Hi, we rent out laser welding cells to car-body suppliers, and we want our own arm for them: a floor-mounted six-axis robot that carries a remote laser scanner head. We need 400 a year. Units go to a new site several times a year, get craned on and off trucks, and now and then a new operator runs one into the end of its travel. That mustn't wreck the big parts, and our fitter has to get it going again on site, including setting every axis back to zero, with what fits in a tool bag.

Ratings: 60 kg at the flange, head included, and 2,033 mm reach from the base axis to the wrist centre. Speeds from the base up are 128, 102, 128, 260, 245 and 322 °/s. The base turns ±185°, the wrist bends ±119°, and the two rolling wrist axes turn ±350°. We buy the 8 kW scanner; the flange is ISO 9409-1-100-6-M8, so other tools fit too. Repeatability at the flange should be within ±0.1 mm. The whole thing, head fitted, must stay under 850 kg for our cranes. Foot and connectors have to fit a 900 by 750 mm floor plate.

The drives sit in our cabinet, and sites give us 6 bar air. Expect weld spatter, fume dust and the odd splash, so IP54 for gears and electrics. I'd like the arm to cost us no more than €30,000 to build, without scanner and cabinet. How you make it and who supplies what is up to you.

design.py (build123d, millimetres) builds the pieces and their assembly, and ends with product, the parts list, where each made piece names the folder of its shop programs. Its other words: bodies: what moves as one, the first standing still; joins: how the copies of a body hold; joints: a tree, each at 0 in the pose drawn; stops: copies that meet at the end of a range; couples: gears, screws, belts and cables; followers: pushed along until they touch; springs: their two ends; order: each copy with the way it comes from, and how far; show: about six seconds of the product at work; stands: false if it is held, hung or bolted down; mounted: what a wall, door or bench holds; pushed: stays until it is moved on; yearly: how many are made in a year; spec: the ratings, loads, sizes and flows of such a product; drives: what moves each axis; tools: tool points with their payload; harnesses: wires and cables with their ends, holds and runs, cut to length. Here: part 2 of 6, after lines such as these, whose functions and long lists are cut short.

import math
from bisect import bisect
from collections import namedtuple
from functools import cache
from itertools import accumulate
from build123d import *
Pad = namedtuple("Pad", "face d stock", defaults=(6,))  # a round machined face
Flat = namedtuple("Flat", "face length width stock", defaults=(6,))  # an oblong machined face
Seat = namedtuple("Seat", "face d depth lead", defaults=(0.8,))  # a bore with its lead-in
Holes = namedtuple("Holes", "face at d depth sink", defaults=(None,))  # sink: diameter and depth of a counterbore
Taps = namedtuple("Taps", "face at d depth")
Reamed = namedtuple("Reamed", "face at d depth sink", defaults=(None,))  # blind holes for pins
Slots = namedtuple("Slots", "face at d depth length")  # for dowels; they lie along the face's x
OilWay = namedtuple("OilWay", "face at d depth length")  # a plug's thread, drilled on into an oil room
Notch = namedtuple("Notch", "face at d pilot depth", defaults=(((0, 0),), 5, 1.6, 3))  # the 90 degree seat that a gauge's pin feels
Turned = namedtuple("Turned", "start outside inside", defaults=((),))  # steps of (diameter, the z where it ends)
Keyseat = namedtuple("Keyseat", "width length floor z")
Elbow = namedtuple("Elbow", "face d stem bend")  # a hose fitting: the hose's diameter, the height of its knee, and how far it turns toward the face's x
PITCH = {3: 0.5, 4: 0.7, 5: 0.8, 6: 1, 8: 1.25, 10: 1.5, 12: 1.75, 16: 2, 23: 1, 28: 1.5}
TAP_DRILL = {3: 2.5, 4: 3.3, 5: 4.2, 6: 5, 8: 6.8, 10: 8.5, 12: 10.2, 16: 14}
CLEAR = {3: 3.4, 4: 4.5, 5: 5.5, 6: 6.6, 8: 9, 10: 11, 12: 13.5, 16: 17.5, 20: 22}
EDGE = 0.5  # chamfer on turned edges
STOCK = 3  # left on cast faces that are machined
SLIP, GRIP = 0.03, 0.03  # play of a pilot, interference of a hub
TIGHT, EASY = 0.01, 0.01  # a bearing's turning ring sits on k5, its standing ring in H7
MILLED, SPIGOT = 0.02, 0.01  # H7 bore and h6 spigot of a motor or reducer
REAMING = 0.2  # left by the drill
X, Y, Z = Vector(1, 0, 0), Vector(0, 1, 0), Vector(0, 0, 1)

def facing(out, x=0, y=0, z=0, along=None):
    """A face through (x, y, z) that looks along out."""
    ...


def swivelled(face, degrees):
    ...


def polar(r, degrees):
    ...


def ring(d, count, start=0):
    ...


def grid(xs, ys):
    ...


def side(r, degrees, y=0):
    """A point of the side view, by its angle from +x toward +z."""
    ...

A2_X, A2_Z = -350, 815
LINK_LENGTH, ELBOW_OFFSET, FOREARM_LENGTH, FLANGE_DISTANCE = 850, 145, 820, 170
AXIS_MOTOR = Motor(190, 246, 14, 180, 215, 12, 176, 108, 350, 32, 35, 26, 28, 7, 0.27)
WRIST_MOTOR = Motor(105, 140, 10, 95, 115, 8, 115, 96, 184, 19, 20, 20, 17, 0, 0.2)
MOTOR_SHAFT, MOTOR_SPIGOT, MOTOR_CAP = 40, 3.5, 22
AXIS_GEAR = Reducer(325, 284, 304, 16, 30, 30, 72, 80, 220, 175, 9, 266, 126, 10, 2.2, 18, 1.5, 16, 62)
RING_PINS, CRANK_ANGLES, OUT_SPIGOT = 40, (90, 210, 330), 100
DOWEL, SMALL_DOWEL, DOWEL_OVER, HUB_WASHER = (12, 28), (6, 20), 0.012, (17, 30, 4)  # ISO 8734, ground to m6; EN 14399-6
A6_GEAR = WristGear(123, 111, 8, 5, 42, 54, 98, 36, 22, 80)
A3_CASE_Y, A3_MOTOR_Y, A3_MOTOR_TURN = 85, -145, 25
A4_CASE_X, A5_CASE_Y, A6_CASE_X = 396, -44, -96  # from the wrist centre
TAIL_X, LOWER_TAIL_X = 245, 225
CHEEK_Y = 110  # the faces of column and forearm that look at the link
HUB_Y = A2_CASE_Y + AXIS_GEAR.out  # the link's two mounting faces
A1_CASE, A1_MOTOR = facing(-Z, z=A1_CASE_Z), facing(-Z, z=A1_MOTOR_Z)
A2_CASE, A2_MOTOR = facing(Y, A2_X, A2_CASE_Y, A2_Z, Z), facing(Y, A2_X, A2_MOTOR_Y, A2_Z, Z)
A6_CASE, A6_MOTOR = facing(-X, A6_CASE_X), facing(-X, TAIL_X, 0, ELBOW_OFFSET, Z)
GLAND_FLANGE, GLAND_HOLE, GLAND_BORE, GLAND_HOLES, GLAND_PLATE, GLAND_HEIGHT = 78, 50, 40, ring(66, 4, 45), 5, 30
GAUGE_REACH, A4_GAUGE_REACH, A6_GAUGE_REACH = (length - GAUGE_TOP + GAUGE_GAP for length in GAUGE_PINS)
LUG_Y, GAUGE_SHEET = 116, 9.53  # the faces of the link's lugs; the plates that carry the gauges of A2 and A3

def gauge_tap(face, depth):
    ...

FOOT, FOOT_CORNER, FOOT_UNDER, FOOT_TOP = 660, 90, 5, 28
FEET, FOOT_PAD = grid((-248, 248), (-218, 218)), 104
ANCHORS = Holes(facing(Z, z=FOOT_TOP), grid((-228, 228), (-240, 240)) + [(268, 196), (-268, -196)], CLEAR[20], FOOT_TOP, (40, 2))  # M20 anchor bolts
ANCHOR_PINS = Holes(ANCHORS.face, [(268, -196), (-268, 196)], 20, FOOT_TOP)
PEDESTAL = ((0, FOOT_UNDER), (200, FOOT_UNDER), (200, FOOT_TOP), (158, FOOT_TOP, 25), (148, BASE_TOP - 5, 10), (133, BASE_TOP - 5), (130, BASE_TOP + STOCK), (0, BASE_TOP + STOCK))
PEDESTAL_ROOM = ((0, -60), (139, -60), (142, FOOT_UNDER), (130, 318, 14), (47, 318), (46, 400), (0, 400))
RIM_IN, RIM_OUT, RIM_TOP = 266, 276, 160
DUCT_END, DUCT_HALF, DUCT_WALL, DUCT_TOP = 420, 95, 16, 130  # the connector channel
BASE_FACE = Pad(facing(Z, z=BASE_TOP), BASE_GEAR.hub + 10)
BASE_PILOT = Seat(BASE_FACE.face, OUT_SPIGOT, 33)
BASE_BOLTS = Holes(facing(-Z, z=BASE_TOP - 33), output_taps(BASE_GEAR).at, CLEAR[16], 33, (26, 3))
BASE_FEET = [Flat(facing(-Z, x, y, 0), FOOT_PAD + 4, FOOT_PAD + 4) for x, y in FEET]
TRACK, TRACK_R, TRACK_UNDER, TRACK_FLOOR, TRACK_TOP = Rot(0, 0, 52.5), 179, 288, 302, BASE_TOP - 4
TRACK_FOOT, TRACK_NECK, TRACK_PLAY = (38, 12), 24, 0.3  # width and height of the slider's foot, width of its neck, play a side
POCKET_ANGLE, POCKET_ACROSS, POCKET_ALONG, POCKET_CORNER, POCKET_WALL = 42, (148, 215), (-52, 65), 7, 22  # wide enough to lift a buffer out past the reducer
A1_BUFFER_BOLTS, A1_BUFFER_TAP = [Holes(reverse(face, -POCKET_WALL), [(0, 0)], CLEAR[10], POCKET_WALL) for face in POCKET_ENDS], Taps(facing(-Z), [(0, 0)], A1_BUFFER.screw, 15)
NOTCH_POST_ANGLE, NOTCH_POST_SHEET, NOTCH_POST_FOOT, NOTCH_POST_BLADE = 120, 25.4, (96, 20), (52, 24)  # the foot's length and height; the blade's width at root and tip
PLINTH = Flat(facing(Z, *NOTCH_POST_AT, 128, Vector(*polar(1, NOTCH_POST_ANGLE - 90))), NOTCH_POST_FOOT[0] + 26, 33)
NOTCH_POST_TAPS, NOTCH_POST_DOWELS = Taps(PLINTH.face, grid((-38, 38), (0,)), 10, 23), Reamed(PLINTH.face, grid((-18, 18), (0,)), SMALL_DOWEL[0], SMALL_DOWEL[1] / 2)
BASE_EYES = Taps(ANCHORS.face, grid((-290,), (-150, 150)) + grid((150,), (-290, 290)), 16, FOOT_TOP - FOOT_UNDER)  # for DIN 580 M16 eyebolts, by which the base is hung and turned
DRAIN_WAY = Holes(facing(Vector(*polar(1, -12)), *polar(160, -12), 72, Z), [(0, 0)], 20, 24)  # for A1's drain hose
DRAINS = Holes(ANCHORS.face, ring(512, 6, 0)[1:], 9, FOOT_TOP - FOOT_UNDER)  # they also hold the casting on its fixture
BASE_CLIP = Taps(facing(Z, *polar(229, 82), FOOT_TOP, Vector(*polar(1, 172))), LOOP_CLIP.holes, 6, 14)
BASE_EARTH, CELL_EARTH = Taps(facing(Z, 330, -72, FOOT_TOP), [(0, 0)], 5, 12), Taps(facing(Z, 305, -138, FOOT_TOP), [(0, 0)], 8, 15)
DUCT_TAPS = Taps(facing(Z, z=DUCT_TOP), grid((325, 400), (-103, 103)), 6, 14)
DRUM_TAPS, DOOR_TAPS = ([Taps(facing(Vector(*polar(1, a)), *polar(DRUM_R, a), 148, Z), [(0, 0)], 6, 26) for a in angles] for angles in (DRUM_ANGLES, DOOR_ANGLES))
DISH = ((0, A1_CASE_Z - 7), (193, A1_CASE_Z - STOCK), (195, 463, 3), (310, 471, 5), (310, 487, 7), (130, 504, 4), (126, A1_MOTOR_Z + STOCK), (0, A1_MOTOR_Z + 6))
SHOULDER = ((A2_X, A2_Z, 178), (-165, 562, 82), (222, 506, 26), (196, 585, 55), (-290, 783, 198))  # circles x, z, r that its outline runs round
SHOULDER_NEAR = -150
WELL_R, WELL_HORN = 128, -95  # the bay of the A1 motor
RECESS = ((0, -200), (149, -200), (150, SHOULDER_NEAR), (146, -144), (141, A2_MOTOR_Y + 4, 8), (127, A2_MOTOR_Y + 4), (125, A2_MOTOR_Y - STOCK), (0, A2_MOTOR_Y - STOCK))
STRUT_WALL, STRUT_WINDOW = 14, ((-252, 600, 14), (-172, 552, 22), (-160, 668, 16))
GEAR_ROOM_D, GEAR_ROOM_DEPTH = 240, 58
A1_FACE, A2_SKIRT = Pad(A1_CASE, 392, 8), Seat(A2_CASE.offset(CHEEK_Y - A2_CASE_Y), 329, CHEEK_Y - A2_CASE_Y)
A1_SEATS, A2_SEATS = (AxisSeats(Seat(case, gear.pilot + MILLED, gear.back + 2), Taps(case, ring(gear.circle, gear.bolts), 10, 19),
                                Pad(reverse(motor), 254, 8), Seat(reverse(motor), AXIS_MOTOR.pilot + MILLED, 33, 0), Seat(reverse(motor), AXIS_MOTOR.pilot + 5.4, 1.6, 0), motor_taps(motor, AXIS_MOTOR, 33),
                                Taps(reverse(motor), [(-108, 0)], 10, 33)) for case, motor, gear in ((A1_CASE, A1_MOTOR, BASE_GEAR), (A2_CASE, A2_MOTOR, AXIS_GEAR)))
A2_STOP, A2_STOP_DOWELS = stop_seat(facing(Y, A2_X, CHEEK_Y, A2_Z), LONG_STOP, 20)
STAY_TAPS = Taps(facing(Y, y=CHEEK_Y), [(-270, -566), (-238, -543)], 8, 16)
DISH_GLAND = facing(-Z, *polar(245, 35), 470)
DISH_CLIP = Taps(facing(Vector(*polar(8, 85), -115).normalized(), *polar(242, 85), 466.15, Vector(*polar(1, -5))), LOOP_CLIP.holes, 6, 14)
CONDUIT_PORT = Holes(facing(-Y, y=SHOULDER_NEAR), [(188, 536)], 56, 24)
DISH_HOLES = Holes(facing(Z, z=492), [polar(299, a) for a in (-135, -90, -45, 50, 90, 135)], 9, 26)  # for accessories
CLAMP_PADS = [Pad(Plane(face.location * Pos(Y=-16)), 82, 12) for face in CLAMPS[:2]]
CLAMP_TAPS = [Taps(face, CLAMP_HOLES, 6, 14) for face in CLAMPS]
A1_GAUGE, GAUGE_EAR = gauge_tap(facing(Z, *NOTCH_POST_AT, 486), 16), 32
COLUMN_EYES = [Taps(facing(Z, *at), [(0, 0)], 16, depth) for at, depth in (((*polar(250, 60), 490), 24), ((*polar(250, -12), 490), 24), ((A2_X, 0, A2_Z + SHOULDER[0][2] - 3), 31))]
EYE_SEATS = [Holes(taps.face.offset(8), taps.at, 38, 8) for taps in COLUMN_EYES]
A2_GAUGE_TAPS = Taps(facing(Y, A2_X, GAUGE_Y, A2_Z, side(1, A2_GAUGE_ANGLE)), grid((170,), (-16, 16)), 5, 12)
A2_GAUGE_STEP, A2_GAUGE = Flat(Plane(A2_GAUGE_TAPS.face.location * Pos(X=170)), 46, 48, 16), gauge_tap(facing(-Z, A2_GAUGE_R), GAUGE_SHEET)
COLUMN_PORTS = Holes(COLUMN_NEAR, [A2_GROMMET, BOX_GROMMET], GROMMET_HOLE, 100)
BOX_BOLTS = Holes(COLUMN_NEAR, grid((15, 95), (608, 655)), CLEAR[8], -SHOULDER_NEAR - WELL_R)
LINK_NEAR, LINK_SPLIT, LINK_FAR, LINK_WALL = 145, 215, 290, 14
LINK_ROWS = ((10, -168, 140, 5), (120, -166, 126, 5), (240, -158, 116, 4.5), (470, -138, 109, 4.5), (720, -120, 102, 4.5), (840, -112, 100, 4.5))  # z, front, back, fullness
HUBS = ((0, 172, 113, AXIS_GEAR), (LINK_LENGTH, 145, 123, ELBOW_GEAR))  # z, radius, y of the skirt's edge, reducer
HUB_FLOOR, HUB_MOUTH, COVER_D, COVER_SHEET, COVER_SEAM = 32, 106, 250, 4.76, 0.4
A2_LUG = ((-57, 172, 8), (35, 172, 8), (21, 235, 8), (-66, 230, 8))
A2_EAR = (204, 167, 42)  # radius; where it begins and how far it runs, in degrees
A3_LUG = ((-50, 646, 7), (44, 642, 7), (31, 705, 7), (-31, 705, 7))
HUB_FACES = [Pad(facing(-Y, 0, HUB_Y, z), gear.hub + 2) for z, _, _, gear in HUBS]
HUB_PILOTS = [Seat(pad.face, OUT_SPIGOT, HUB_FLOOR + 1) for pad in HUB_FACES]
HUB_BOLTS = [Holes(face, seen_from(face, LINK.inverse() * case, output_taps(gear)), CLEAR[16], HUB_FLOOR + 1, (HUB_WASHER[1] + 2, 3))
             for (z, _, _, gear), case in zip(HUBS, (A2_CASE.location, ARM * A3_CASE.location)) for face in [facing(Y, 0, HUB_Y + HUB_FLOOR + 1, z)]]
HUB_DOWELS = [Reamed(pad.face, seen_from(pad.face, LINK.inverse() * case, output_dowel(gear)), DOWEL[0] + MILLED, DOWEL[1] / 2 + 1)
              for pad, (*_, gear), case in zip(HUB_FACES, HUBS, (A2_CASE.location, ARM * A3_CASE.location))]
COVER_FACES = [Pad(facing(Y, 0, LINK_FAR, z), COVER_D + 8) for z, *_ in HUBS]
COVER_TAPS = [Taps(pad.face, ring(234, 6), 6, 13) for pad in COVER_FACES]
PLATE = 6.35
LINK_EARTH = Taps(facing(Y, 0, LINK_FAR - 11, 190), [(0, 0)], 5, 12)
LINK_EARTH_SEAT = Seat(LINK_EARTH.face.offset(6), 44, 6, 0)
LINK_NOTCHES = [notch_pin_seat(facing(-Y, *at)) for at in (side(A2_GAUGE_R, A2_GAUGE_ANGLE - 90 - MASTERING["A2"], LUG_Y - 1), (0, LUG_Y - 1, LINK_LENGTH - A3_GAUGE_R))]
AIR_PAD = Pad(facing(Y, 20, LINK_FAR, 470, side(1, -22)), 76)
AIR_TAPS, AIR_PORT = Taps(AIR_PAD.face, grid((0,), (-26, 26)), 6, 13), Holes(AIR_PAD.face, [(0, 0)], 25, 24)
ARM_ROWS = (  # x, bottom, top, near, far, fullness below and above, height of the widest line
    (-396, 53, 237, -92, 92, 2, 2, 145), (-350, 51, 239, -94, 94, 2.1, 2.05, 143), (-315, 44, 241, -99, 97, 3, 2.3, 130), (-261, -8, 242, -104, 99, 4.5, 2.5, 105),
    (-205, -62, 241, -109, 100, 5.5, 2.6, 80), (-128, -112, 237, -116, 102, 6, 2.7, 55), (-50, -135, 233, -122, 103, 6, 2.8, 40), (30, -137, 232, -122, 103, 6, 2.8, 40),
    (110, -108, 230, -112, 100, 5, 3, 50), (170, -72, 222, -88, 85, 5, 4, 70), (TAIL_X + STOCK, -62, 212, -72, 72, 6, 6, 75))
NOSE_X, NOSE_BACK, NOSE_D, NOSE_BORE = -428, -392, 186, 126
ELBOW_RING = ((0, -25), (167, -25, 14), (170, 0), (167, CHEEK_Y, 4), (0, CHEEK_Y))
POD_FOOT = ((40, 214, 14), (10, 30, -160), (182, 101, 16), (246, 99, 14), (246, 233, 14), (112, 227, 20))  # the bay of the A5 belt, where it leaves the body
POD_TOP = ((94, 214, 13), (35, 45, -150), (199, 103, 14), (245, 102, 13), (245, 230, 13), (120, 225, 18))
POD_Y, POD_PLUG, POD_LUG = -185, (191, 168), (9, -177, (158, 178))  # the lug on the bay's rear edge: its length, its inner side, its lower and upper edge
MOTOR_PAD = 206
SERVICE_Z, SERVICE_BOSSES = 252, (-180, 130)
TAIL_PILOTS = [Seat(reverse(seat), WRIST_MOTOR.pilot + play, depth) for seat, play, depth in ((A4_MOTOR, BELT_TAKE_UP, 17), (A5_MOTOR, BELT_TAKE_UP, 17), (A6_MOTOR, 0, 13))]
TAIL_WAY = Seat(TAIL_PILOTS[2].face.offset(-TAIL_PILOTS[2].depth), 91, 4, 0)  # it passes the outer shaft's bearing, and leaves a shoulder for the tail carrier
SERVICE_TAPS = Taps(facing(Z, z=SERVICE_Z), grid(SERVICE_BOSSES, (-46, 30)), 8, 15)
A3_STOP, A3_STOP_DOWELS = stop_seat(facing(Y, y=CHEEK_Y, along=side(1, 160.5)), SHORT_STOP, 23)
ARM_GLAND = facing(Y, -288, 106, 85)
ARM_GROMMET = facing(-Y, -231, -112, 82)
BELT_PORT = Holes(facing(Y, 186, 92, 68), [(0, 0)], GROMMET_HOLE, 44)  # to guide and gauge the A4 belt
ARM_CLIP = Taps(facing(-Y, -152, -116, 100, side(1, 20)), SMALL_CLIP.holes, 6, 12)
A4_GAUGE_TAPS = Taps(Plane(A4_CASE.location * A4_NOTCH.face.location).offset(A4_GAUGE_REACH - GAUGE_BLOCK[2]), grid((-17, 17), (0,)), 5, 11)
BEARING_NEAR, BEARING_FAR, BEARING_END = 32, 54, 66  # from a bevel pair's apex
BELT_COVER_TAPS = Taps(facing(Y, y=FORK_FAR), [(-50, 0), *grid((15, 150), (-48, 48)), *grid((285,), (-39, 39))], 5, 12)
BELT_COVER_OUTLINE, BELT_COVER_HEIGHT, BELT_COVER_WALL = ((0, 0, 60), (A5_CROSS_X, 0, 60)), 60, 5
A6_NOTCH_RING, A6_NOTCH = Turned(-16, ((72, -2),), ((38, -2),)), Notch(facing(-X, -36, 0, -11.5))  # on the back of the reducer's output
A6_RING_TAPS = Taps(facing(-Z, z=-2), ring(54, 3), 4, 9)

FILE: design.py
A6_RING_BOLTS = Holes(facing(-Z, z=A6_NOTCH_RING.start), A6_RING_TAPS.at, CLEAR[4], 14, (8, 5))
A6_GAUGE = gauge_tap(Plane(A6_CASE.location * A6_NOTCH.face.location).offset(A6_GAUGE_REACH), 25)
DRIVE_PAD = Flat(facing(Y, -107, 80), 28, 46)  # for the arm that turns the rotary union
DRIVE_TAPS = Taps(DRIVE_PAD.face, grid((-2,), (-9, 9)), 6, 12)
# ISO 9409-1-100-6-M8 tool flange
FLANGE = Turned(A6_GEAR.out - A6_CASE_X, ((125 - SLIP, FLANGE_DISTANCE),), ((40, FLANGE_DISTANCE - 8), (63, FLANGE_DISTANCE)))
FLANGE_TAPS = Taps(facing(Z, z=FLANGE_DISTANCE), ring(100, 6, 30), 8, 20)
FLANGE_PIN = Holes(FLANGE_TAPS.face, [(50, 0)], 8, 20)
FLANGE_BOLTS = Holes(FLANGE_TAPS.face, ring(78, 6), CLEAR[6], 20, (11, 8))
A6_DOWELS = Slots(facing(-Z, z=FLANGE.start, along=Y), ring(78, 2), SMALL_DOWEL[0] + MILLED, SMALL_DOWEL[1] / 2 + 1, 10)  # the pilot centres the flange; these carry A6's torque and keep its zero

# Mitre gears, shafts and HTD 5M pulleys
BEVEL_MODULE, BEVEL_TEETH, BEVEL_FACE, BEVEL_BACKLASH = 2, 20, 9, 0.06
BEVEL_CONE, BEVEL_ROOT, BEVEL_TIP = BEVEL_MODULE * BEVEL_TEETH / math.sqrt(2), 1.1 * BEVEL_MODULE, 0.8 * BEVEL_MODULE  # stub teeth
BEVEL_SHANK, BEVEL_END, CENTRE_BEVEL_END, NEEDLE = 25 + TIGHT, 92, 57, (12.7, 17.46, 9.53)  # SCE 86 needle bearing
BEVEL_BORES = ((15, 79), (NEEDLE[1], BEVEL_END))  # oil runs up the bore to the needle bearing, and the seal sits outside that
KEY = (6, 4, 14, 2.2)  # DIN 6885-3: width, height, length, depth of its seat
# All three shafts plug into the wrist, which comes off as one unit: the tubes slide on keys, the centre shaft in a hexagon
HEX, HEX_SOCKET, HEX_PILOT, PLUG_PLAY, PLUG_LEAD = 11.112, 11.13, 11.2, 0.02, 2
OUTER_TUBE, MIDDLE_TUBE = (41.275, 3.175, -452, 178), (31.75, 3.5, -500.2, 198)  # diameter, wall, from and to along the forearm; bought ground to the sizes of their fits; inch stock
CENTRE_SHAFT, STUB_SHAFT = (-451, 203), (14, 204)  # the stub runs from the centre bevel out through the oil room's seal
SHAFT_END, SEAL_CONE = 12, 1.5  # flat and keyseat lie on an end that passes clear of the seal's lip, which then climbs a cone this long
SHAFT_SOCKET = Turned(184, ((23, 230),), ((SHAFT_END + PLUG_PLAY, STUB_SHAFT[1]), (HEX_PILOT, 230)))
A5_SHAFT = (-77, 113, 4.5, 37)  # from, to, height and length of its flat
A5_SHAFT_TAP, A5_WEB = Taps(facing(-Z, z=A5_SHAFT[0]), [(0, 0)], 5, 10), 3  # it slides into the reducer, and a screw draws it against a web there
BEVEL_KEYSEAT = Keyseat(KEY[0], KEY[2], BEVEL_SHANK / 2 - KEY[3], 82)
OUTER_KEYSEATS = [Keyseat(KEY[0], KEY[2], OUTER_TUBE[0] / 2 - KEY[3], z) for z in (OUTER_TUBE[2] + 20, OUTER_TUBE[3] - 14)]
MIDDLE_KEYSEAT = Keyseat(KEY[0], KEY[2], MIDDLE_TUBE[0] / 2 - KEY[3], MIDDLE_TUBE[3] - 10)
MIDDLE_SLOT, MIDDLE_SOCKET = Keyseat(KEY[0], 50, 11, MIDDLE_TUBE[2]), Holes(facing(-Z, z=MIDDLE_TUBE[2]), [(0, 0)], BEVEL_SHANK + PLUG_PLAY, 28)
MIDDLE_MOUTH = Seat(MIDDLE_SOCKET.face, MIDDLE_SOCKET.d, 3, 1.5)
A5_KEYSEAT = Keyseat(4, 12, NEEDLE[0] / 2 - 2.4, 104)
STUB_KEYSEATS = [A5_KEYSEAT._replace(z=42), A5_KEYSEAT._replace(floor=A5_KEYSEAT.floor - (NEEDLE[0] - SHAFT_END) / 2, z=195)]
STUB_KEYWAY, CENTRE_BORE = 8.2, NEEDLE[0] - 0.02
BELT_PITCH, BELT_WIDTH, BELT_BACK, PITCH_RISE, TOOTH_WIDTH = 5, 15, 1.7, 0.57, 17
GROOVE_R, GROOVE_DEPTH, GROOVE_FLARE, TIP_R = 1.65, 2.2, 6, 0.5  # ISO 13050 H5M groove: floor radius, depth, flank angle, tip radius
LARGE_RIM, SMALL_RIM, RIM_WIDTH = (58, 69), (42, 53), 2.5  # bore and diameter of the flanges that are pressed on behind the teeth
Pulley = namedtuple("Pulley", "teeth blank key_width key_to taps", defaults=((),))
PULLEY_FLANGE, FLANGE_SPOTS = (53, 26, 1.52), ring(34, 3, 60)  # the outer flange that keeps a wrist belt on


def tip_d(teeth):
    return teeth * BELT_PITCH / math.pi - 2 * PITCH_RISE


def set_tap(hub, bore, z, d):
    """The thread of a set screw, a quarter turn from the key."""
    return Taps(facing(Y, 0, hub / 2, z), [(0, 0)], d, (hub - bore) / 2 + 0.5)


MOTOR_PULLEY = Pulley(40, Turned(4, ((34, 18), (LARGE_RIM[0], 21), (tip_d(40), 38)), ((WRIST_MOTOR.shaft + SLIP, 38),)), 6, 12.3, [set_tap(34, WRIST_MOTOR.shaft, 11, 5)])
A4_PULLEY = Pulley(40, Turned(150, ((55 + TIGHT, 168), (LARGE_RIM[0] - 0.6, 184), (LARGE_RIM[0], 187), (tip_d(40), 204)), ((OUTER_TUBE[0] - GRIP, OUTER_TUBE[3]), (37, 179.5), (43, 204))), 6, 22.7, [set_tap(LARGE_RIM[0], OUTER_TUBE[0], 173.5, 5)])
# The middle shaft's rear bearing stands in a carrier in the forearm's tail, so its outer ring is still under the belt's pull; shoulders and snap rings hold both rings both ways
TAIL_BEARING, SNAP_GROOVE = (229, 236), 1.6
TAIL_CARRIER = Turned(227, ((TAIL_WAY.d - 1, TAIL_X - TAIL_PILOTS[2].depth), (WRIST_MOTOR.pilot - SLIP, TAIL_X - MOTOR_SPIGOT - 0.1)), ((48, TAIL_BEARING[0]), (52, TAIL_X - MOTOR_SPIGOT - 0.1)))
TAIL_CARRIER_PULLERS = Taps(facing(Z, z=TAIL_CARRIER.outside[-1][1]), ring(74, 2), 5, 9)
TAIL_GROOVE, HUB_GROOVE = Seat(facing(Z, z=TAIL_BEARING[1] + SNAP_GROOVE), 53.5, SNAP_GROOVE, 0), (38.5, TAIL_BEARING[1], SNAP_GROOVE)  # snap rings SB 52 and SW 40
A5_PULLEY = Pulley(40, Turned(180.5, ((40, 205), (LARGE_RIM[0], 207.5), (tip_d(40), 224.5), (43, TAIL_BEARING[0]), (40 + TIGHT, 240)), ((MIDDLE_TUBE[0] - GRIP, MIDDLE_TUBE[3]), (27, 199.5), (32, 240))), 6, 17.9, [set_tap(40, MIDDLE_TUBE[0], 188, 4)])
WRIST_PULLEY_BORE = BEVEL_SHANK - 0.05  # pressed on warm, so that the aluminium still grips in a hot wrist
CROSS_PULLEY = Pulley(30, Turned(BEARING_END, ((31.8, 67), (36, 72.5), (SMALL_RIM[0], 75), (tip_d(30), 92)), ((WRIST_PULLEY_BORE, 92),)), 6, 14.5, [Taps(facing(Z, z=92), FLANGE_SPOTS, 3, 8)])
LONG_PULLEY = Pulley(30, Turned(BEARING_END, ((31.8, 67), (36, 93), (SMALL_RIM[0], 96), (tip_d(30), 113)), ((WRIST_PULLEY_BORE, 113),)), 6, 14.5, [Taps(facing(Z, z=113), FLANGE_SPOTS, 3, 8)])
INPUT_PULLEY = Pulley(30, Turned(93, ((SMALL_RIM[0], 96), (tip_d(30), 113)), ((NEEDLE[0] - 0.038, 113),)), A5_KEYSEAT.width, STUB_KEYWAY)
COUPLING = Turned(4, ((30, 44), (22, 66)), ((WRIST_MOTOR.shaft + SLIP, 41), (HEX_PILOT, 66)))
COUPLING_SLOT, COUPLING_TAP = Keyseat(6, 76, 8, 0), set_tap(30, WRIST_MOTOR.shaft, 33, 5)
SOCKET_TAP = set_tap(SHAFT_SOCKET.outside[0][0], SHAFT_END, STUB_KEYSEATS[1].z, 5)
STEADY = Turned(0, ((24.5, 20),), ((HEX_PILOT, 20),))

# ---------------------------------------------------------------- welding head: z out of the flange, x up
ADAPTER = Turned(126, ((152, 178),), ((127, 160), (125 + MILLED, FLANGE_DISTANCE), (63, 178)))
ADAPTER_FLATS = 140
BACK_PLATE_Z, BACK_PLATE, BACK_PLATE_RISE = 178, (186, 208, 19.05), 33
HEAD_Z = BACK_PLATE_Z + BACK_PLATE[2]
ADAPTER_BOLTS, BACK_PLATE_BOLTS = (Holes(facing(Z, z=z), FLANGE_TAPS.at, CLEAR[8], depth) for z, depth in ((BACK_PLATE_Z, 8), (HEAD_Z, BACK_PLATE[2])))
ADAPTER_PIN, BACK_PLATE_PIN = (holes._replace(at=FLANGE_PIN.at, d=FLANGE_PIN.d + 0.02) for holes in (ADAPTER_BOLTS, BACK_PLATE_BOLTS))
SIDE_RISE, MAST_PLATE = 23, 7.94
SIDE_TAPS = [Taps(facing(Y * s, SIDE_RISE, s * BACK_PLATE[1] / 2, 187.5), grid((-56, 56), (0,)), 6, 16) for s in (1, -1)]
SIDE_PLATE, SIDE_PLATE_Z = (137, 150), 251
SIDE_ROWS = (-63.5, 63.5)
SIDE_HOLES = grid((-56, 56), SIDE_ROWS)
SCANNER_TAPS = [taps._replace(face=facing(Y * s, SIDE_RISE, s * BACK_PLATE[1] / 2, 314.5)) for taps, s in zip(SIDE_TAPS, (1, -1))]
DOWEL_PITCH = 84  # a hole and a slot in each row hold the head's aim
SIDE_DOWELS = Holes(facing(Z, z=PLATE), grid((-DOWEL_PITCH / 2,), SIDE_ROWS), SMALL_DOWEL[0] + MILLED, PLATE)
SIDE_SLOTS = Slots(SIDE_DOWELS.face, grid((DOWEL_PITCH / 2,), SIDE_ROWS), SIDE_DOWELS.d, PLATE, 9)
BACK_DOWELS, SCANNER_DOWELS = ([Holes(t.face, ring(DOWEL_PITCH, 2, 180), SMALL_DOWEL[0], 14) for t in taps] for taps in (SIDE_TAPS, SCANNER_TAPS))
SENSOR_BOX = (76, 100, 26)
SENSOR_TAPS = Taps(facing(Z, -2, 24, PLATE, Vector(*polar(1, 32))), grid((0,), (-30, 30)), 4, PLATE)
MAST = ((72, -60), (450, -60), (584, -30), (584, 30), (450, 60), (72, 60))
MAST_TAPS = Taps(facing(Z, z=HEAD_Z), grid((86, 113), (-40, 40)), 8, BACK_PLATE[2])
GUIDE, GUIDE_WINDOW = (98, 58, 17), (65, 36)  # a split cable entry frame on the cut-out of a 10B housing
GUIDE_TAPS = Taps(facing(Z, 535, 0, MAST_PLATE), grid((-41.5, 41.5), (-16, 16)), 5, MAST_PLATE)
HOSE_PORTS, HOSE_SLOT = (448, 378), (58, 34)  # the heights of the purge and the cross-jet hose on the mast
SCANNER = (-103, 151, 150, 338, 600)  # bottom, top, half width, back, front
SCANNER_EDGE, JACKET, BEAM_Z = 16, 2, 429
WRAP_ROWS = (  # the cloth round the optics: x, back, front, half width
    (90, 250, 335, 48), (150, 248, 400, 60), (190, 246, 446, 66), (225, 243, 444, 68), (262, 245, 434, 58), (300, 246, 436, 62), (322, 256, 428, 50), (334, 286, 404, 26))
WRAP_STRAPS, STRAP = (205, 268), (16, 3)
MIRROR_HOUSING, BARREL_AT, CAMERA_AT = (facing(Y, 100, 0, 338), 154, 88), facing(X, 90, -36, 283), facing(side(1, 14), 236, 0, 402)  # the first with its diameter and half width
LENS_BARREL = ((0, 0), (26, 0), (37, 110, 200), (37, 226), (34, 228), (34, 234), (37, 236), (37, 272, 28), (0, 272))
CAMERA = ((0, 0), (37, 0), (30, 96), (32, 96), (32, 106), (30, 106), (36, 130, 30), (27, 161, 20), (0, 161))
CAMERA_PORT = facing(side(1, -52), 393, 0, 408)
FIBRE_HOLDER, HOLDER_HALF = ((326, 207), (468, 207), (468, 250), (428, 276), (384, 304), (326, 304)), 46
FIBRE_GUARD = ((450, 279), (516, 232), (577, 126))
FIBRE_PLUG = facing(side(1, 154), FIBRE_GUARD[0][0], 0, FIBRE_GUARD[0][1], side(1, 64))  # its rear end
PLUG_BODY = Turned(0, ((30, 14), (34, 44), (28, 56), (40, 82), (32, 96)))
COOLING_PORTS = [Plane(FIBRE_PLUG.location * facing(side(1, -40), 12, y, 30).location) for y in (-8, 8)]
HEAD_ELBOWS = [Elbow(swivelled(facing(-Z, x, 0, FIBRE_HOLDER[0][1], Y), turn), d, 26, 90) for x, d, turn in zip(HOSE_PORTS, (12, 16), (17, 0))]
JACKET_TAPS = Taps(facing(X, SCANNER[1]), grid((360, 560), (-110, 110)), 5, 10)
JACKET_HOLES = Holes(JACKET_TAPS.face.offset(JACKET), JACKET_TAPS.at, CLEAR[5], JACKET)
POST_SPOTS, POST_D, POST_LENGTH = grid((BEAM_Z - 68, BEAM_Z + 68), (-100, 100)), 25.4, 240
POST_TAPS = Taps(facing(-X, SCANNER[0]), POST_SPOTS, 8, 17)
POST_HEAD = Turned(0, ((31, 22), (28, 90), (26, 104)))
POST_JOINT = POST_HEAD.outside[-1][1]
POST_HEAD_ENDS, POST_ENDS = ([Taps(facing(Z * s, z=z), [(0, 0)], 8, 18) for s, z in zip((-1, 1), ends)] for ends in ((0, POST_JOINT), (POST_JOINT, POST_LENGTH)))
JET_FRAME, JET_WINDOW, JET_MIDDLE = (212, 236, 9.53), (140, 160), 440
NOZZLE_HOLES, SHIELD_HOLES = grid((532,), (-50, 50)), grid((397, 461), (-100,))
JET_HALF, JET_SLOT = 82, (144, 0.1)  # 14 mm2 behind 95 mm2 of hose: sonic at over 5 bar, on 1000 Nl/min

# ---------------------------------------------------------------- services on the forearm
SERVICE_PLATE = (400, 156, 12.7)
DECK_Z = SERVICE_Z + SERVICE_PLATE[2]
SERVICE_BOLTS = Holes(facing(Z, z=DECK_Z), SERVICE_TAPS.at, CLEAR[8], SERVICE_PLATE[2], (14, 8.7))
ISLAND_TAPS = Taps(SERVICE_BOLTS.face, grid((-160, 160), (12,)), 6, SERVICE_PLATE[2])
SHELF_TAPS = Taps(SERVICE_BOLTS.face, grid((-170, 0, 170), (68,)), 6, SERVICE_PLATE[2])
SHELF_Z, SHELF_Y = 326, (-95, 46, 78)  # near edge, web, far edge
VALVE_TAPS = Taps(facing(-Z, z=SHELF_Z), grid((-180, -130), (70,)), 6, 12)
TERMINAL_TAPS = Taps(VALVE_TAPS.face, grid((75, 175), (0,)), 6, 12)
VALVE_X, VALVE_Y, VALVE_Z, VALVE_TEE, VALVE_HEIGHT = -148, -70, 374, -224, 69
VALVE_LINE, BONNET = facing(X, VALVE_X, VALVE_Y, VALVE_Z), facing(Z, VALVE_X, VALVE_Y, VALVE_Z + 44)
VALVE_INLET, JET_OUTLET = Elbow(facing(X, -86, VALVE_Y, VALVE_Z, -Y), 20, 20, 45), Elbow(swivelled(facing(Y, VALVE_TEE, 20, VALVE_Z, -X), 7), 16, 18, 45)
GAUGE_PIPE = Plane(facing(side(1, 218), VALVE_TEE, VALVE_Y - 10, VALVE_Z, -Y).location * Rot(0, 10, 0))
PURGE_OUTLET, DIAL = Elbow(swivelled(GAUGE_PIPE.offset(170), -14), 12, 16, 45), Plane(GAUGE_PIPE.location * facing(X, 14, 7, 136).location)
COIL, COIL_PLUG = (46, 40, 44), (30, 28)
STATIONS, ISLAND_FRONT, PORT_ROWS = range(-160, 15, 29), -70, (DECK_Z + 17, DECK_Z + 36)  # a supply plate and six valves
ISLAND_PORTS = [facing(-Y, STATIONS[k], ISLAND_FRONT, PORT_ROWS[row], -Z) for k, row in ((0, 1), (3, 1), (4, 0), (6, 1), (1, 0), (2, 0))]
ISLAND_PLUG = facing(side(1, 194), 96, ISLAND_FRONT - 12, DECK_Z + 34, Y)  # where its cable leaves
TERMINAL_BOX = ((50, 200), (-34, 42), 72, 96)  # its sides, the height of its seam and of its lid
BOX_GLANDS = [facing(-X, TERMINAL_BOX[0][0], y, SHELF_Z + z) for y, z in ((-18, 22), (4, 48), (24, 22))]  # to the air valve, the ceiling and the valve island
# Both air lines cross A5 in a rotary union on the far side, so that each hose follows one axis only: the first pair A4, the second A6
UNION_SEAT, UNION_PLATE, UNION_D, UNION_SPINDLE = BELT_COVER_TAPS.face.offset(BELT_COVER_HEIGHT), 9.53, 60, 40
UNION_BOLTS, UNION_TAPS = BELT_COVER_TAPS._replace(at=BELT_COVER_TAPS.at[:3]), Taps(facing(Z, z=UNION_PLATE), ring(72, 4, 15), 5, UNION_PLATE)
UNION, UNION_FLANGE, UNION_TOP = UNION_SEAT.offset(UNION_PLATE), (84, 6), 94
UNION_HOUSING, UNION_ROTOR = Turned(0, (UNION_FLANGE, (UNION_D, 58)), ((0, 3), (UNION_SPINDLE, 58))), Turned(4, ((UNION_SPINDLE - 0.1, 59), (UNION_D, UNION_TOP)))
UNION_INLETS, UNION_OUTLETS = ([Elbow(swivelled(facing(side(1, a), *side(UNION_D / 2 - 3, a, y), Y), turn), d, stem, bend) for d, a, y, stem, bend, turn in pair] for pair in (
    ((12, 22, 153, 78, 45, 132), (16, 41, 178, 188, 90, 31)), ((12, -58, 212, 21, 90, 33), (16, 2, 212, 21, 45, -18))))
DRIVE_ARM, ROTOR_TAPS = (24, -93, -119, 36), Taps(UNION.offset(UNION_TOP), grid((-15, 15), (0,)), 5, 9)  # the x of its tip, web and heel; its width


# ================================================================ features
def rod(face, d, start, end, at=((0, 0),), mode=Mode.ADD):
    """Cylinders square to a face, from start to end above it."""
    add([Solid.make_cylinder(d / 2, end - start, Plane(face.from_local_coords((*p, start)), face.x_dir, face.z_dir)) for p in at], mode=mode)


def block(xs, ys, zs, mode=Mode.ADD):
    add(Solid.make_box(xs[1] - xs[0], ys[1] - ys[0], zs[1] - zs[0], Plane((xs[0], ys[0], zs[0]))), mode=mode)


def hexagon(face, flats, start, end):
    add(Solid.extrude(face.offset(start) * Face(Wire.make_polygon(ring(flats / math.cos(math.pi / 6), 6))), face.z_dir * (end - start)))


def knee(e):
    """The plane across an elbow's knee that looks along its hose."""
    return Plane(e.face.location * Pos(Z=e.stem) * Rot(0, e.bend, 0))


def elbow(e):
    hexagon(e.face, e.d + 5, 0, 7)
    rod(e.face, e.d + 1, 0, e.stem)
    r = e.d / 2 + 3
    add(spun(((0, -r), (r, -r, r - 2), (r, 1.6 * e.d - 4), (r - 2, 1.6 * e.d - 4), (r - 2, 1.6 * e.d - 2), (r, 1.6 * e.d - 2), (r, 1.6 * e.d), (0, 1.6 * e.d)), knee(e)))


def outline(points):
    """A polygon; a third number rounds that corner."""
    with BuildSketch(mode=Mode.PRIVATE) as sketch:
        Polygon(*[p[:2] for p in points], align=None)
        for p in (p for p in points if len(p) > 2):
            fillet(sketch.vertices().sort_by_distance(p[:2])[0], p[2])
    return sketch.face()


def spun(points, face=Plane.XY):
    """The solid that an outline of (radius, height) sweeps about a face's normal."""
    return Solid.revolve(face * (Plane.XZ * outline(points)), 360, Axis(face.origin, face.z_dir))


def hull(circles, inset=0):
    """The outline that runs anticlockwise round circles (x, y, r); a negative r makes a hollow."""
    discs = [(Vector(x, y), r - inset) for x, y, r in circles]
    turns = [math.degrees(math.atan2((b - a).Y, (b - a).X) - math.acos((ra - rb) / (b - a).length)) for (a, ra), (b, rb) in zip(discs, discs[1:] + discs[:1])]
    edges = []
    for k, (centre, r) in enumerate(discs):
        start, sweep, (after, r_after) = turns[k - 1], (turns[k] - turns[k - 1]) % math.copysign(360, r), discs[(k + 1) % len(discs)]
        arc = [centre + Vector(*polar(r, start + sweep * f)) for f in (0, 0.5, 1)]
        edges += [Edge.make_three_point_arc(*arc), Edge.make_line(arc[2], after + Vector(*polar(r_after, turns[k])))]
    return Wire(edges)


def cushion(circles, near, far, edges=(0, 0), split=0, draft=1.0):
    """A drafted body along y with the side outline of hull, widest at split, its near and far edges rounded."""
    middle = facing(-Y, y=split) * Face(hull(circles))
    halves = []
    for y, radius in zip((near, far), edges):
        if y != split:
            half = Solid.extrude_taper(middle if y < split else -middle, Y * (y - split), draft)
            end = half.faces().sort_by(Axis.Y)[0 if y < split else -1]
            halves.append(half.fillet(radius, end.edges()) if radius else half)
    return halves[0].fuse(*halves[1:]) if halves[1:] else halves[0]


def boss(face, d, depth, stock=0, draft=4):
    """A drafted round boss under a face."""
    return spun(((0, stock), (d / 2, stock), (d / 2 + (depth + stock) * math.tan(math.radians(draft)), -depth), (0, -depth)), face)


def section(x, low, high, near, far, n_low, n_high, mid, split=0, slope=0.03):
    """A full oval across x, in two halves that lean in from the parting at y = split."""
    edges = []
    for half in (near - split, far - split):
        fine = []
        for k in range(401):
            c, s = math.cos(k * math.pi / 400), math.sin(k * math.pi / 400) * (k < 400)
            n, reach = (n_high, high - mid) if c > 0 else (n_low, mid - low)
            rise = s ** (2 / n)
            fine.append(Vector(x, split + half * rise, mid + math.copysign((reach - slope * abs(half) * rise) * abs(c) ** (2 / n), c)))
        run = [0, *accumulate((b - a).length for a, b in zip(fine, fine[1:]))]
        spots = [(bisect(run, s := run[-1] * k / 16) - 1, s) for k in range(1, 16)]
        points = [fine[0], *(fine[i] + (fine[i + 1] - fine[i]) * ((s - run[i]) / (run[i + 1] - run[i])) for i, s in spots), fine[-1]]
        ways = [Vector(0, way * math.copysign(1, half), -slope) * (run[-1] / 16) for way in (1, -1)]
        edges.append(Edge.make_spline(points, ways, parameters=list(range(17)), scale=False))
    return Wire(edges)


def beam(rows, split=0, count=22):
    """A smooth body along x through rows, on curves that never overshoot them."""
    steps = [b[0] - a[0] for a, b in zip(rows, rows[1:])]
    rates = [[(v - u) / h for u, v in zip(a, b)] for a, b, h in zip(rows, rows[1:], steps)]
    slopes = [rates[0], *([2 * p * q / (p + q) if p * q > 0 else 0 for p, q in zip(a, b)] for a, b in zip(rates, rates[1:])), rates[-1]]
    sections = []
    for i in range(count):
        x = rows[0][0] + i * sum(steps) / (count - 1)
        k = min(bisect([r[0] for r in rows], x) - 1, len(steps) - 1)
        t, h = (x - rows[k][0]) / steps[k], steps[k]
        row = [(1 + 2 * t) * (1 - t) ** 2 * a + t * (1 - t) ** 2 * h * p + t * t * (3 - 2 * t) * b + t * t * (t - 1) * h * q for a, b, p, q in zip(rows[k], rows[k + 1], slopes[k], slopes[k + 1])]
        sections.append(section(*row, split))
    return Solid.make_loft(sections)


def drilled(d, start, end):
    """The half section of a drilled hole from one depth to another, with the drill's point."""
    return [(d / 2, -start), (d / 2, -end), (0, -end - d / 2 * math.tan(math.radians(20)))]

def cutters(feature):
    """The metal that a machined feature takes away."""
    face = feature.face
    if isinstance(feature, Flat):
        return [face * Solid.make_box(feature.length, feature.width, feature.stock, Plane((-feature.length / 2, -feature.width / 2, 0)))]
    if isinstance(feature, Slots):
        with BuildSketch(face, mode=Mode.PRIVATE) as slots:
            with Locations(*feature.at):
                SlotOverall(feature.length, feature.d)
        return [Solid.extrude(slot, -face.z_dir * feature.depth) for slot in slots.sketch.faces()]
    r = feature.d / 2
    if isinstance(feature, Pad):
        return [Solid.make_cylinder(r, feature.stock, face)]
    if isinstance(feature, Seat):
        mouth = [(r + feature.lead, 0), (r, -feature.lead)] if feature.lead else [(r, 0)]
        return [spun([(0, 0), *mouth, (r, -feature.depth), (0, -feature.depth)], face)]
    if isinstance(feature, (Taps, OilWay)):
        deep = feature.length if isinstance(feature, OilWay) else feature.depth + 2 * PITCH[feature.d]
        profile = [(r, 0), (r, -feature.depth), *drilled(TAP_DRILL[feature.d], feature.depth, deep)]
    elif isinstance(feature, Notch):
        profile = [(r, 0), *drilled(feature.pilot, r - feature.pilot / 2, feature.depth)]
    else:
        mouth = [(feature.sink[0] / 2, 0), (feature.sink[0] / 2, -feature.sink[1]), (r, -feature.sink[1])] if feature.sink else [(r, 0)]
        floor = drilled(round(feature.d - REAMING, 1), feature.depth, feature.depth + 1) if isinstance(feature, Reamed) else [(0, -feature.depth)]
        profile = [*mouth, (r, -feature.depth), *floor]
    hole = spun([(0, 0), *profile])
    return [face.location * Pos(*p) * hole for p in feature.at]


def machine(*features):
    add([solid for feature in features for solid in cutters(feature)], mode=Mode.SUBTRACT, clean=False)


def gland_seat(face, depth):
    return [Pad(face, GLAND_FLANGE + 12, 9), Holes(face, [(0, 0)], GLAND_HOLE, depth), Taps(face, GLAND_HOLES, 5, 10)]


def gauge_seat(taps):
    return Holes(taps.face.offset(7), taps.at, 18, 7)


def sector(inner, outer, half):
    """A piece of a ring, half degrees to each side of +x."""
    arcs = [[polar(r, s * half * k) for k in (-1, 0, 1)] for r, s in ((outer, 1), (inner, -1))]
    return Face(Wire([e for a, b in zip(arcs, arcs[::-1]) for e in (Edge.make_three_point_arc(*a), Edge.make_line(a[2], b[0]))]))


def contour(start, steps, inside=False):
    """The (radius, z) along turned steps, with each outer edge chamfered."""
    way, points = (-1 if inside else 1), []
    for k, (d, end) in enumerate(steps):
        for z, along, other in ((steps[k - 1][1] if k else start, 1, k - 1), (end, -1, k + 1)):
            fall = way * (d - steps[other][0]) / 2 if 0 <= other < len(steps) else EDGE
            c = min(EDGE, fall) if d and fall > 0 else 0
            points += [(d / 2 - way * c, z), (d / 2, z + along * c)][::along] if c else [(d / 2, z)]
    return [p for k, p in enumerate(points) if not k or math.dist(p, points[k - 1]) > 1e-6]


def turned(piece):
    """The half section of a turned piece."""
    outside = contour(piece.start, piece.outside)
    inside = contour(piece.start, piece.inside or ((0, outside[-1][1]),), True)
    return Plane.XZ * outline(outside + inside[::-1])


def keyseat(seat):
    """The sketch of a keyseat's floor on the +x side of a shaft along z."""
    with BuildSketch(facing(X, seat.floor, 0, seat.z), mode=Mode.PRIVATE) as sketch:
        SlotOverall(seat.length, seat.width)
    return sketch.sketch


def cut_keyway(width, to, start, end):
    block((0, to), (-width / 2, width / 2), (start, end), Mode.SUBTRACT)


def involute(module, teeth, radius, backlash):
    """Half a tooth's angle at a radius, in degrees."""
    pitch, pressure = module * teeth / 2, math.radians(20)
    rolled = math.acos(min(pitch * math.cos(pressure) / radius, 1))
    return math.degrees((math.pi * module / 2 - backlash) / (2 * pitch) + math.tan(pressure) - pressure - math.tan(rolled) + rolled)


def spur(module, teeth, turn=0):
    radii = [module * (teeth / 2 + k) for k in (-1.25, 0, 1)]
    flanks = [[polar(r, turn + 360 * k / teeth + s * involute(module, teeth, r, 0.15 * module)) for r in radii][::-s] for k in range(teeth) for s in (-1, 1)]
    return Face(Wire([e for a, b in zip(flanks, flanks[1:] + flanks[:1]) for e in (Edge.make_three_point_arc(*a), Edge.make_line(a[2], b[0]))]))


# ================================================================ castings
def track_outline(grow=0):
    corners = [(Rot(0, 0, s * POCKET_ANGLE) * Pos(x, s * (POCKET_ALONG[1] + POCKET_WALL - 10))).position for s in (1, -1) for x in (POCKET_ACROSS[1] + 2, 100)[::s]]
    return TRACK * Face(hull([(0, 0, POCKET_ACROSS[1] + 12), *((p.X, p.Y, 10) for p in corners)], -grow))


def track_pockets(corner=POCKET_CORNER):
    """The floors of the buffers' pockets; the slider goes in through one of them."""
    (a, b), (c, d) = POCKET_ACROSS, POCKET_ALONG
    return [TRACK * Rot(0, 0, s * POCKET_ANGLE) * Pos(Z=TRACK_FLOOR) * outline([(x, s * y, corner) for x, y in ((a, c), (b, c), (b, d), (a, d))[::s]]) for s in (1, -1)]


def along_track(width, half):
    return Pos(Z=TRACK_FLOOR) * sector(TRACK_R - width / 2, TRACK_R + width / 2, half)


@cache
def base_skin():
    with BuildPart() as skin:
        with BuildSketch(Plane.XY.offset(FOOT_UNDER)):
            RectangleRounded(FOOT, FOOT, FOOT_CORNER)
            with Locations((DUCT_END - 98, 0)):
                RectangleRounded(204, 2 * (DUCT_HALF + DUCT_WALL) + 12, 4)
        extrude(amount=FOOT_TOP - FOOT_UNDER, taper=2)
        add(spun(PEDESTAL))
        extrude(Pos(Z=TRACK_UNDER) * track_outline(), TRACK_TOP - TRACK_UNDER, dir=Z)
        with BuildPart():
            add(spun(((RIM_IN - 2.5, FOOT_TOP), (RIM_OUT + 2.5, FOOT_TOP), (RIM_OUT, RIM_TOP, 3), (RIM_IN, RIM_TOP, 3))))
            with BuildSketch(Plane.YZ):
                Polygon((-DUCT_HALF - 4, FOOT_TOP), (DUCT_HALF + 4, FOOT_TOP), (DUCT_HALF + 8, RIM_TOP), (-DUCT_HALF - 8, RIM_TOP), align=None)
            extrude(amount=DUCT_END, mode=Mode.SUBTRACT)
        for s in (1, -1):
            with BuildSketch(Plane.XY.offset(FOOT_TOP)):
                with Locations((DUCT_END - 84, s * (DUCT_HALF + DUCT_WALL / 2))):
                    RectangleRounded(172, DUCT_WALL + 4, 6)
            extrude(amount=DUCT_TOP - FOOT_TOP, taper=1)
        with BuildSketch(PLINTH.face.offset(FOOT_TOP - PLINTH.face.origin.Z)):
            with Locations((0, -9)):
                RectangleRounded(NOTCH_POST_FOOT[0] + 6, 50, 4)
        extrude(amount=PLINTH.face.origin.Z + STOCK - FOOT_TOP, taper=1)
        add([boss(pad.face, FOOT_PAD, FOOT_UNDER, STOCK) for pad in BASE_FEET])
    return skin.part


def make_base():
    with BuildPart() as base:
        add(base_skin())
        add(spun(PEDESTAL_ROOM), mode=Mode.SUBTRACT)
        machine(BASE_FACE, BASE_PILOT, BASE_BOLTS)
        machine(*BASE_FEET, ANCHORS, ANCHOR_PINS)
        machine(DRAINS, BASE_CLIP, BASE_EARTH, CELL_EARTH, DUCT_TAPS, *DRUM_TAPS, *DOOR_TAPS)
        for floor in (*track_pockets(), TRACK * along_track(TRACK_NECK + 2 * TRACK_PLAY, POCKET_ANGLE)):
            extrude(floor, TRACK_TOP - TRACK_FLOOR, dir=Z, mode=Mode.SUBTRACT)
        extrude(TRACK * along_track(TRACK_FOOT[0] + 2, POCKET_ANGLE), TRACK_FOOT[1] + TRACK_PLAY, dir=Z, mode=Mode.SUBTRACT)
        machine(*A1_BUFFER_BOLTS, DRAIN_WAY, BASE_EYES)
        machine(PLINTH, NOTCH_POST_TAPS, NOTCH_POST_DOWELS)
    return base.part


@cache
def column_skin():
    with BuildPart() as skin:
        add(spun(DISH))
        add(cushion(SHOULDER, SHOULDER_NEAR, CHEEK_Y, (16, 4)))
        rod(A1_GAUGE.face, GAUGE_EAR, -A1_GAUGE.depth, 4)
        add([seat for pad in CLAMP_PADS for seat in cutters(pad)], mode=Mode.SUBTRACT)
    return skin.part


@cache
def column_rooms():
    """The A1 motor's bay, the two gear rooms, the A2 motor's recess and the hollow of the strut."""
    with BuildPart() as well:
        with BuildSketch(Plane.XY.offset(476)):
            Circle(WELL_R)
            Polygon((0, -WELL_R), (262, -WELL_R), (262, WELL_R), (WELL_HORN, WELL_R), (WELL_HORN, 0), align=None)
        extrude(amount=480)
        add(spun(DISH), mode=Mode.SUBTRACT)
        rod(CONDUIT_PORT.face, CONDUIT_PORT.d, -CONDUIT_PORT.depth, 30, CONDUIT_PORT.at)
    with BuildPart() as strut:
        add(cushion([(x, z, r - STRUT_WALL) for x, z, r in SHOULDER], SHOULDER_NEAR + STRUT_WALL, CHEEK_Y - 26, (6, 6)))
        add(spun(((0, -200), (164, -200), (164, 20), (182, 34), (182, 200), (0, 200)), facing(Y, A2_X, 0, A2_Z)), mode=Mode.SUBTRACT)
        rod(Plane.XY, 2 * (WELL_R + STRUT_WALL), 400, 1000, mode=Mode.SUBTRACT)
        block((WELL_HORN - 36, 300), (-STRUT_WALL, 200), (400, 1000), Mode.SUBTRACT)
        block((WELL_HORN - 36, 300), (-200, 0), (612, 694), Mode.SUBTRACT)
        block((-80, 300), (-200, 0), (400, 1000), Mode.SUBTRACT)
        block((-600, 0), (-200, 200), (400, 497), Mode.SUBTRACT)
        block((-600, A2_X + 30), (-200, 200), (400, 1000), Mode.SUBTRACT)
        block((-600, 0), (-200, 200), (A2_Z + 125, 1000), Mode.SUBTRACT)
        add(cushion(STRUT_WINDOW, 70, 190, split=CHEEK_Y))
    pilot, bore, back = AXIS_GEAR.pilot / 2 - STOCK, AXIS_MOTOR.pilot / 2 - STOCK, AXIS_GEAR.back + 2 - STOCK
    room = [(pilot, STOCK), (pilot, -back), (GEAR_ROOM_D / 2, -back), (GEAR_ROOM_D / 2, -GEAR_ROOM_DEPTH, 4), (bore, -GEAR_ROOM_DEPTH), (bore, -100), (0, -100)]
    skirt = A2_SKIRT.d / 2 - STOCK
    return [well.part, spun([(0, 50), (pilot, 50), *room[1:]], A1_CASE), spun([(0, 100), (skirt - 2, 100), (skirt, STOCK), *room], A2_CASE),
            spun(RECESS, facing(Y, A2_X, 0, A2_Z)), strut.part]


def make_rotating_column():
    with BuildPart() as column:
        add(column_skin())
        for room in column_rooms():
            add(room, mode=Mode.SUBTRACT)
        machine(A1_FACE, *A1_SEATS)
        machine(A2_SKIRT, *A2_SEATS, A2_STOP, A2_STOP_DOWELS, STAY_TAPS)
        machine(A2_GAUGE_STEP, A2_GAUGE_TAPS)
        machine(COLUMN_PORTS, BOX_BOLTS, DISH_HOLES, *gland_seat(DISH_GLAND, 40))
        machine(*CLAMP_TAPS, gauge_seat(A1_GAUGE), A1_GAUGE, DISH_CLIP)
        machine(*EYE_SEATS, *COLUMN_EYES)
    return column.part


def link_beam(wall=0, start=0, end=None):
    rows = [(z, front + wall, back - wall, LINK_NEAR + wall, LINK_FAR - 8 - wall, n, n, (front + back) / 2) for z, front, back, n in LINK_ROWS[start:end]]
    return beam([(z, -back, -front, near, far, n, n, -mid) for z, front, back, near, far, n, _, mid in rows], LINK_SPLIT, 10).rotate(Axis.Y, -90)


@cache
def link_skin():
    with BuildPart() as skin:
        add(link_beam())
        for z, r, edge, _ in HUBS:
            add(spun(((0, edge), (r - 2, edge, 3), (r, LINK_SPLIT), (r - 1.5, LINK_FAR - 4, min(r - 131, 30)), (COVER_D / 2 + 2, LINK_FAR - 4), (COVER_D / 2 + 1, LINK_FAR + STOCK), (0, LINK_FAR + STOCK)), facing(Y, z=z)))
        add(cushion(A2_LUG, LUG_Y, 165, (4, 0), 165, 2))
        add(cushion(A3_LUG, LUG_Y, 165, (4, 0), 165, 2))
        radius, start, sweep = A2_EAR
        revolve(Plane.XY * outline(((150, LUG_Y), (radius - 2, LUG_Y, 5), (radius - 1, LINK_NEAR + 20), (radius, LINK_SPLIT), (150, LINK_SPLIT + 40))).rotate(Axis.Y, -start), Axis((0, 0, 0), -Y), sweep)
        add(boss(AIR_PAD.face, AIR_PAD.d - 4, 20, STOCK))
        for z, _, edge, gear in HUBS:
            skirt, pad = gear.pilot / 2 + 4, gear.hub / 2
            add(spun(((0, edge - 1), (skirt + 1.5, edge - 1), (skirt, HUB_Y + 4, 4), (pad + 1, HUB_Y + 4), (pad - 1, HUB_Y - STOCK), (0, HUB_Y - STOCK)), facing(Y, z=z)), mode=Mode.SUBTRACT)
    return skin.part


@cache
def link_room():
    with BuildPart() as room:
        add(link_beam(LINK_WALL))
        for z, r, *_ in HUBS:
            rod(facing(Y, z=z), 2 * r - 10, 0, HUB_Y + HUB_FLOOR + 6, mode=Mode.SUBTRACT)
            add(spun(((0, HUB_Y + HUB_FLOOR), (r - 17, HUB_Y + HUB_FLOOR, 12), (r - 17, LINK_FAR - 20, 18), (HUB_MOUTH, LINK_FAR - 20), (HUB_MOUTH - 1.5, LINK_FAR + 50), (0, LINK_FAR + 50)), facing(Y, z=z)))
            add(boss(facing(-Y, 0, HUB_Y - 40, z), OUT_SPIGOT - 9, 80, draft=1))
    return room.part


def make_link_arm():
    with BuildPart() as link:
        add(link_skin())
        add(link_room(), mode=Mode.SUBTRACT)
        machine(*HUB_FACES, *HUB_PILOTS, *HUB_BOLTS, *HUB_DOWELS, *LINK_NOTCHES)
        machine(*COVER_FACES, *COVER_TAPS, AIR_PAD, AIR_PORT, AIR_TAPS, LINK_EARTH_SEAT, LINK_EARTH)
    return link.part


def pod(wall=0):
    """The bay for the A5 belt and motor on the near side of the tail."""
    levels = ((POD_TOP, POD_Y, 9), (POD_TOP, POD_Y + 2, 4), (POD_TOP, POD_Y + 7, 0.5), (POD_FOOT, -100, 2), (POD_FOOT, 0, 0), (POD_FOOT, 44, 1), (POD_FOOT, 52, 7))
    if wall:
        levels = ((POD_TOP, POD_Y + wall, wall), (POD_FOOT, -96, wall + 2), (POD_FOOT, 40, wall + 2))
    return Solid.make_loft([facing(-Y, y=y) * hull(circles, inset) for circles, y, inset in levels], ruled=True)


@cache
def forearm_skin():
    with BuildPart() as skin:
        add(beam(ARM_ROWS))
        rod(facing(X, z=ELBOW_OFFSET), NOSE_D, NOSE_X - STOCK, NOSE_BACK)
        add(spun(ELBOW_RING, facing(Y)))
        add(pod())
        add(cushion([(*polar((MOTOR_PAD / 2 - 24) * math.sqrt(2), A3_MOTOR_TURN + a), 25) for a in (45, 135, 225, 315)], A3_MOTOR_Y - STOCK, 0))
        for x in SERVICE_BOSSES:
            add(cushion([(x + dx, z, 5) for dx, z in ((-10, 200), (10, 200), (9, SERVICE_Z - 2), (-9, SERVICE_Z - 2))], -62, 46, (3, 3)))
        x, y, z = A4_GAUGE_TAPS.face.origin
        add(cushion([(x + dx, z + dz, 4) for dx, dz in ((-8, -22), (8, -22), (8, 22), (-8, 22))], y - 20, 0).split(A4_GAUGE_TAPS.face.offset(2), Keep.BOTTOM))
        add(cushion([(p.X, p.Z, 22) for p in (A3_STOP.face.from_local_coords((180, s)) for s in (-32, 32))], 80, CHEEK_Y, (0, 2), 80, 3))
        add([boss(ARM_GLAND, GLAND_FLANGE + 2, 36, STOCK), boss(ARM_GROMMET, 66, 14), boss(BELT_PORT.face, 64, 24), boss(ARM_CLIP.face.shift_origin(ARM_CLIP.face.from_local_coords(ARM_CLIP.at[0])), 22, 14)])
    return skin.part
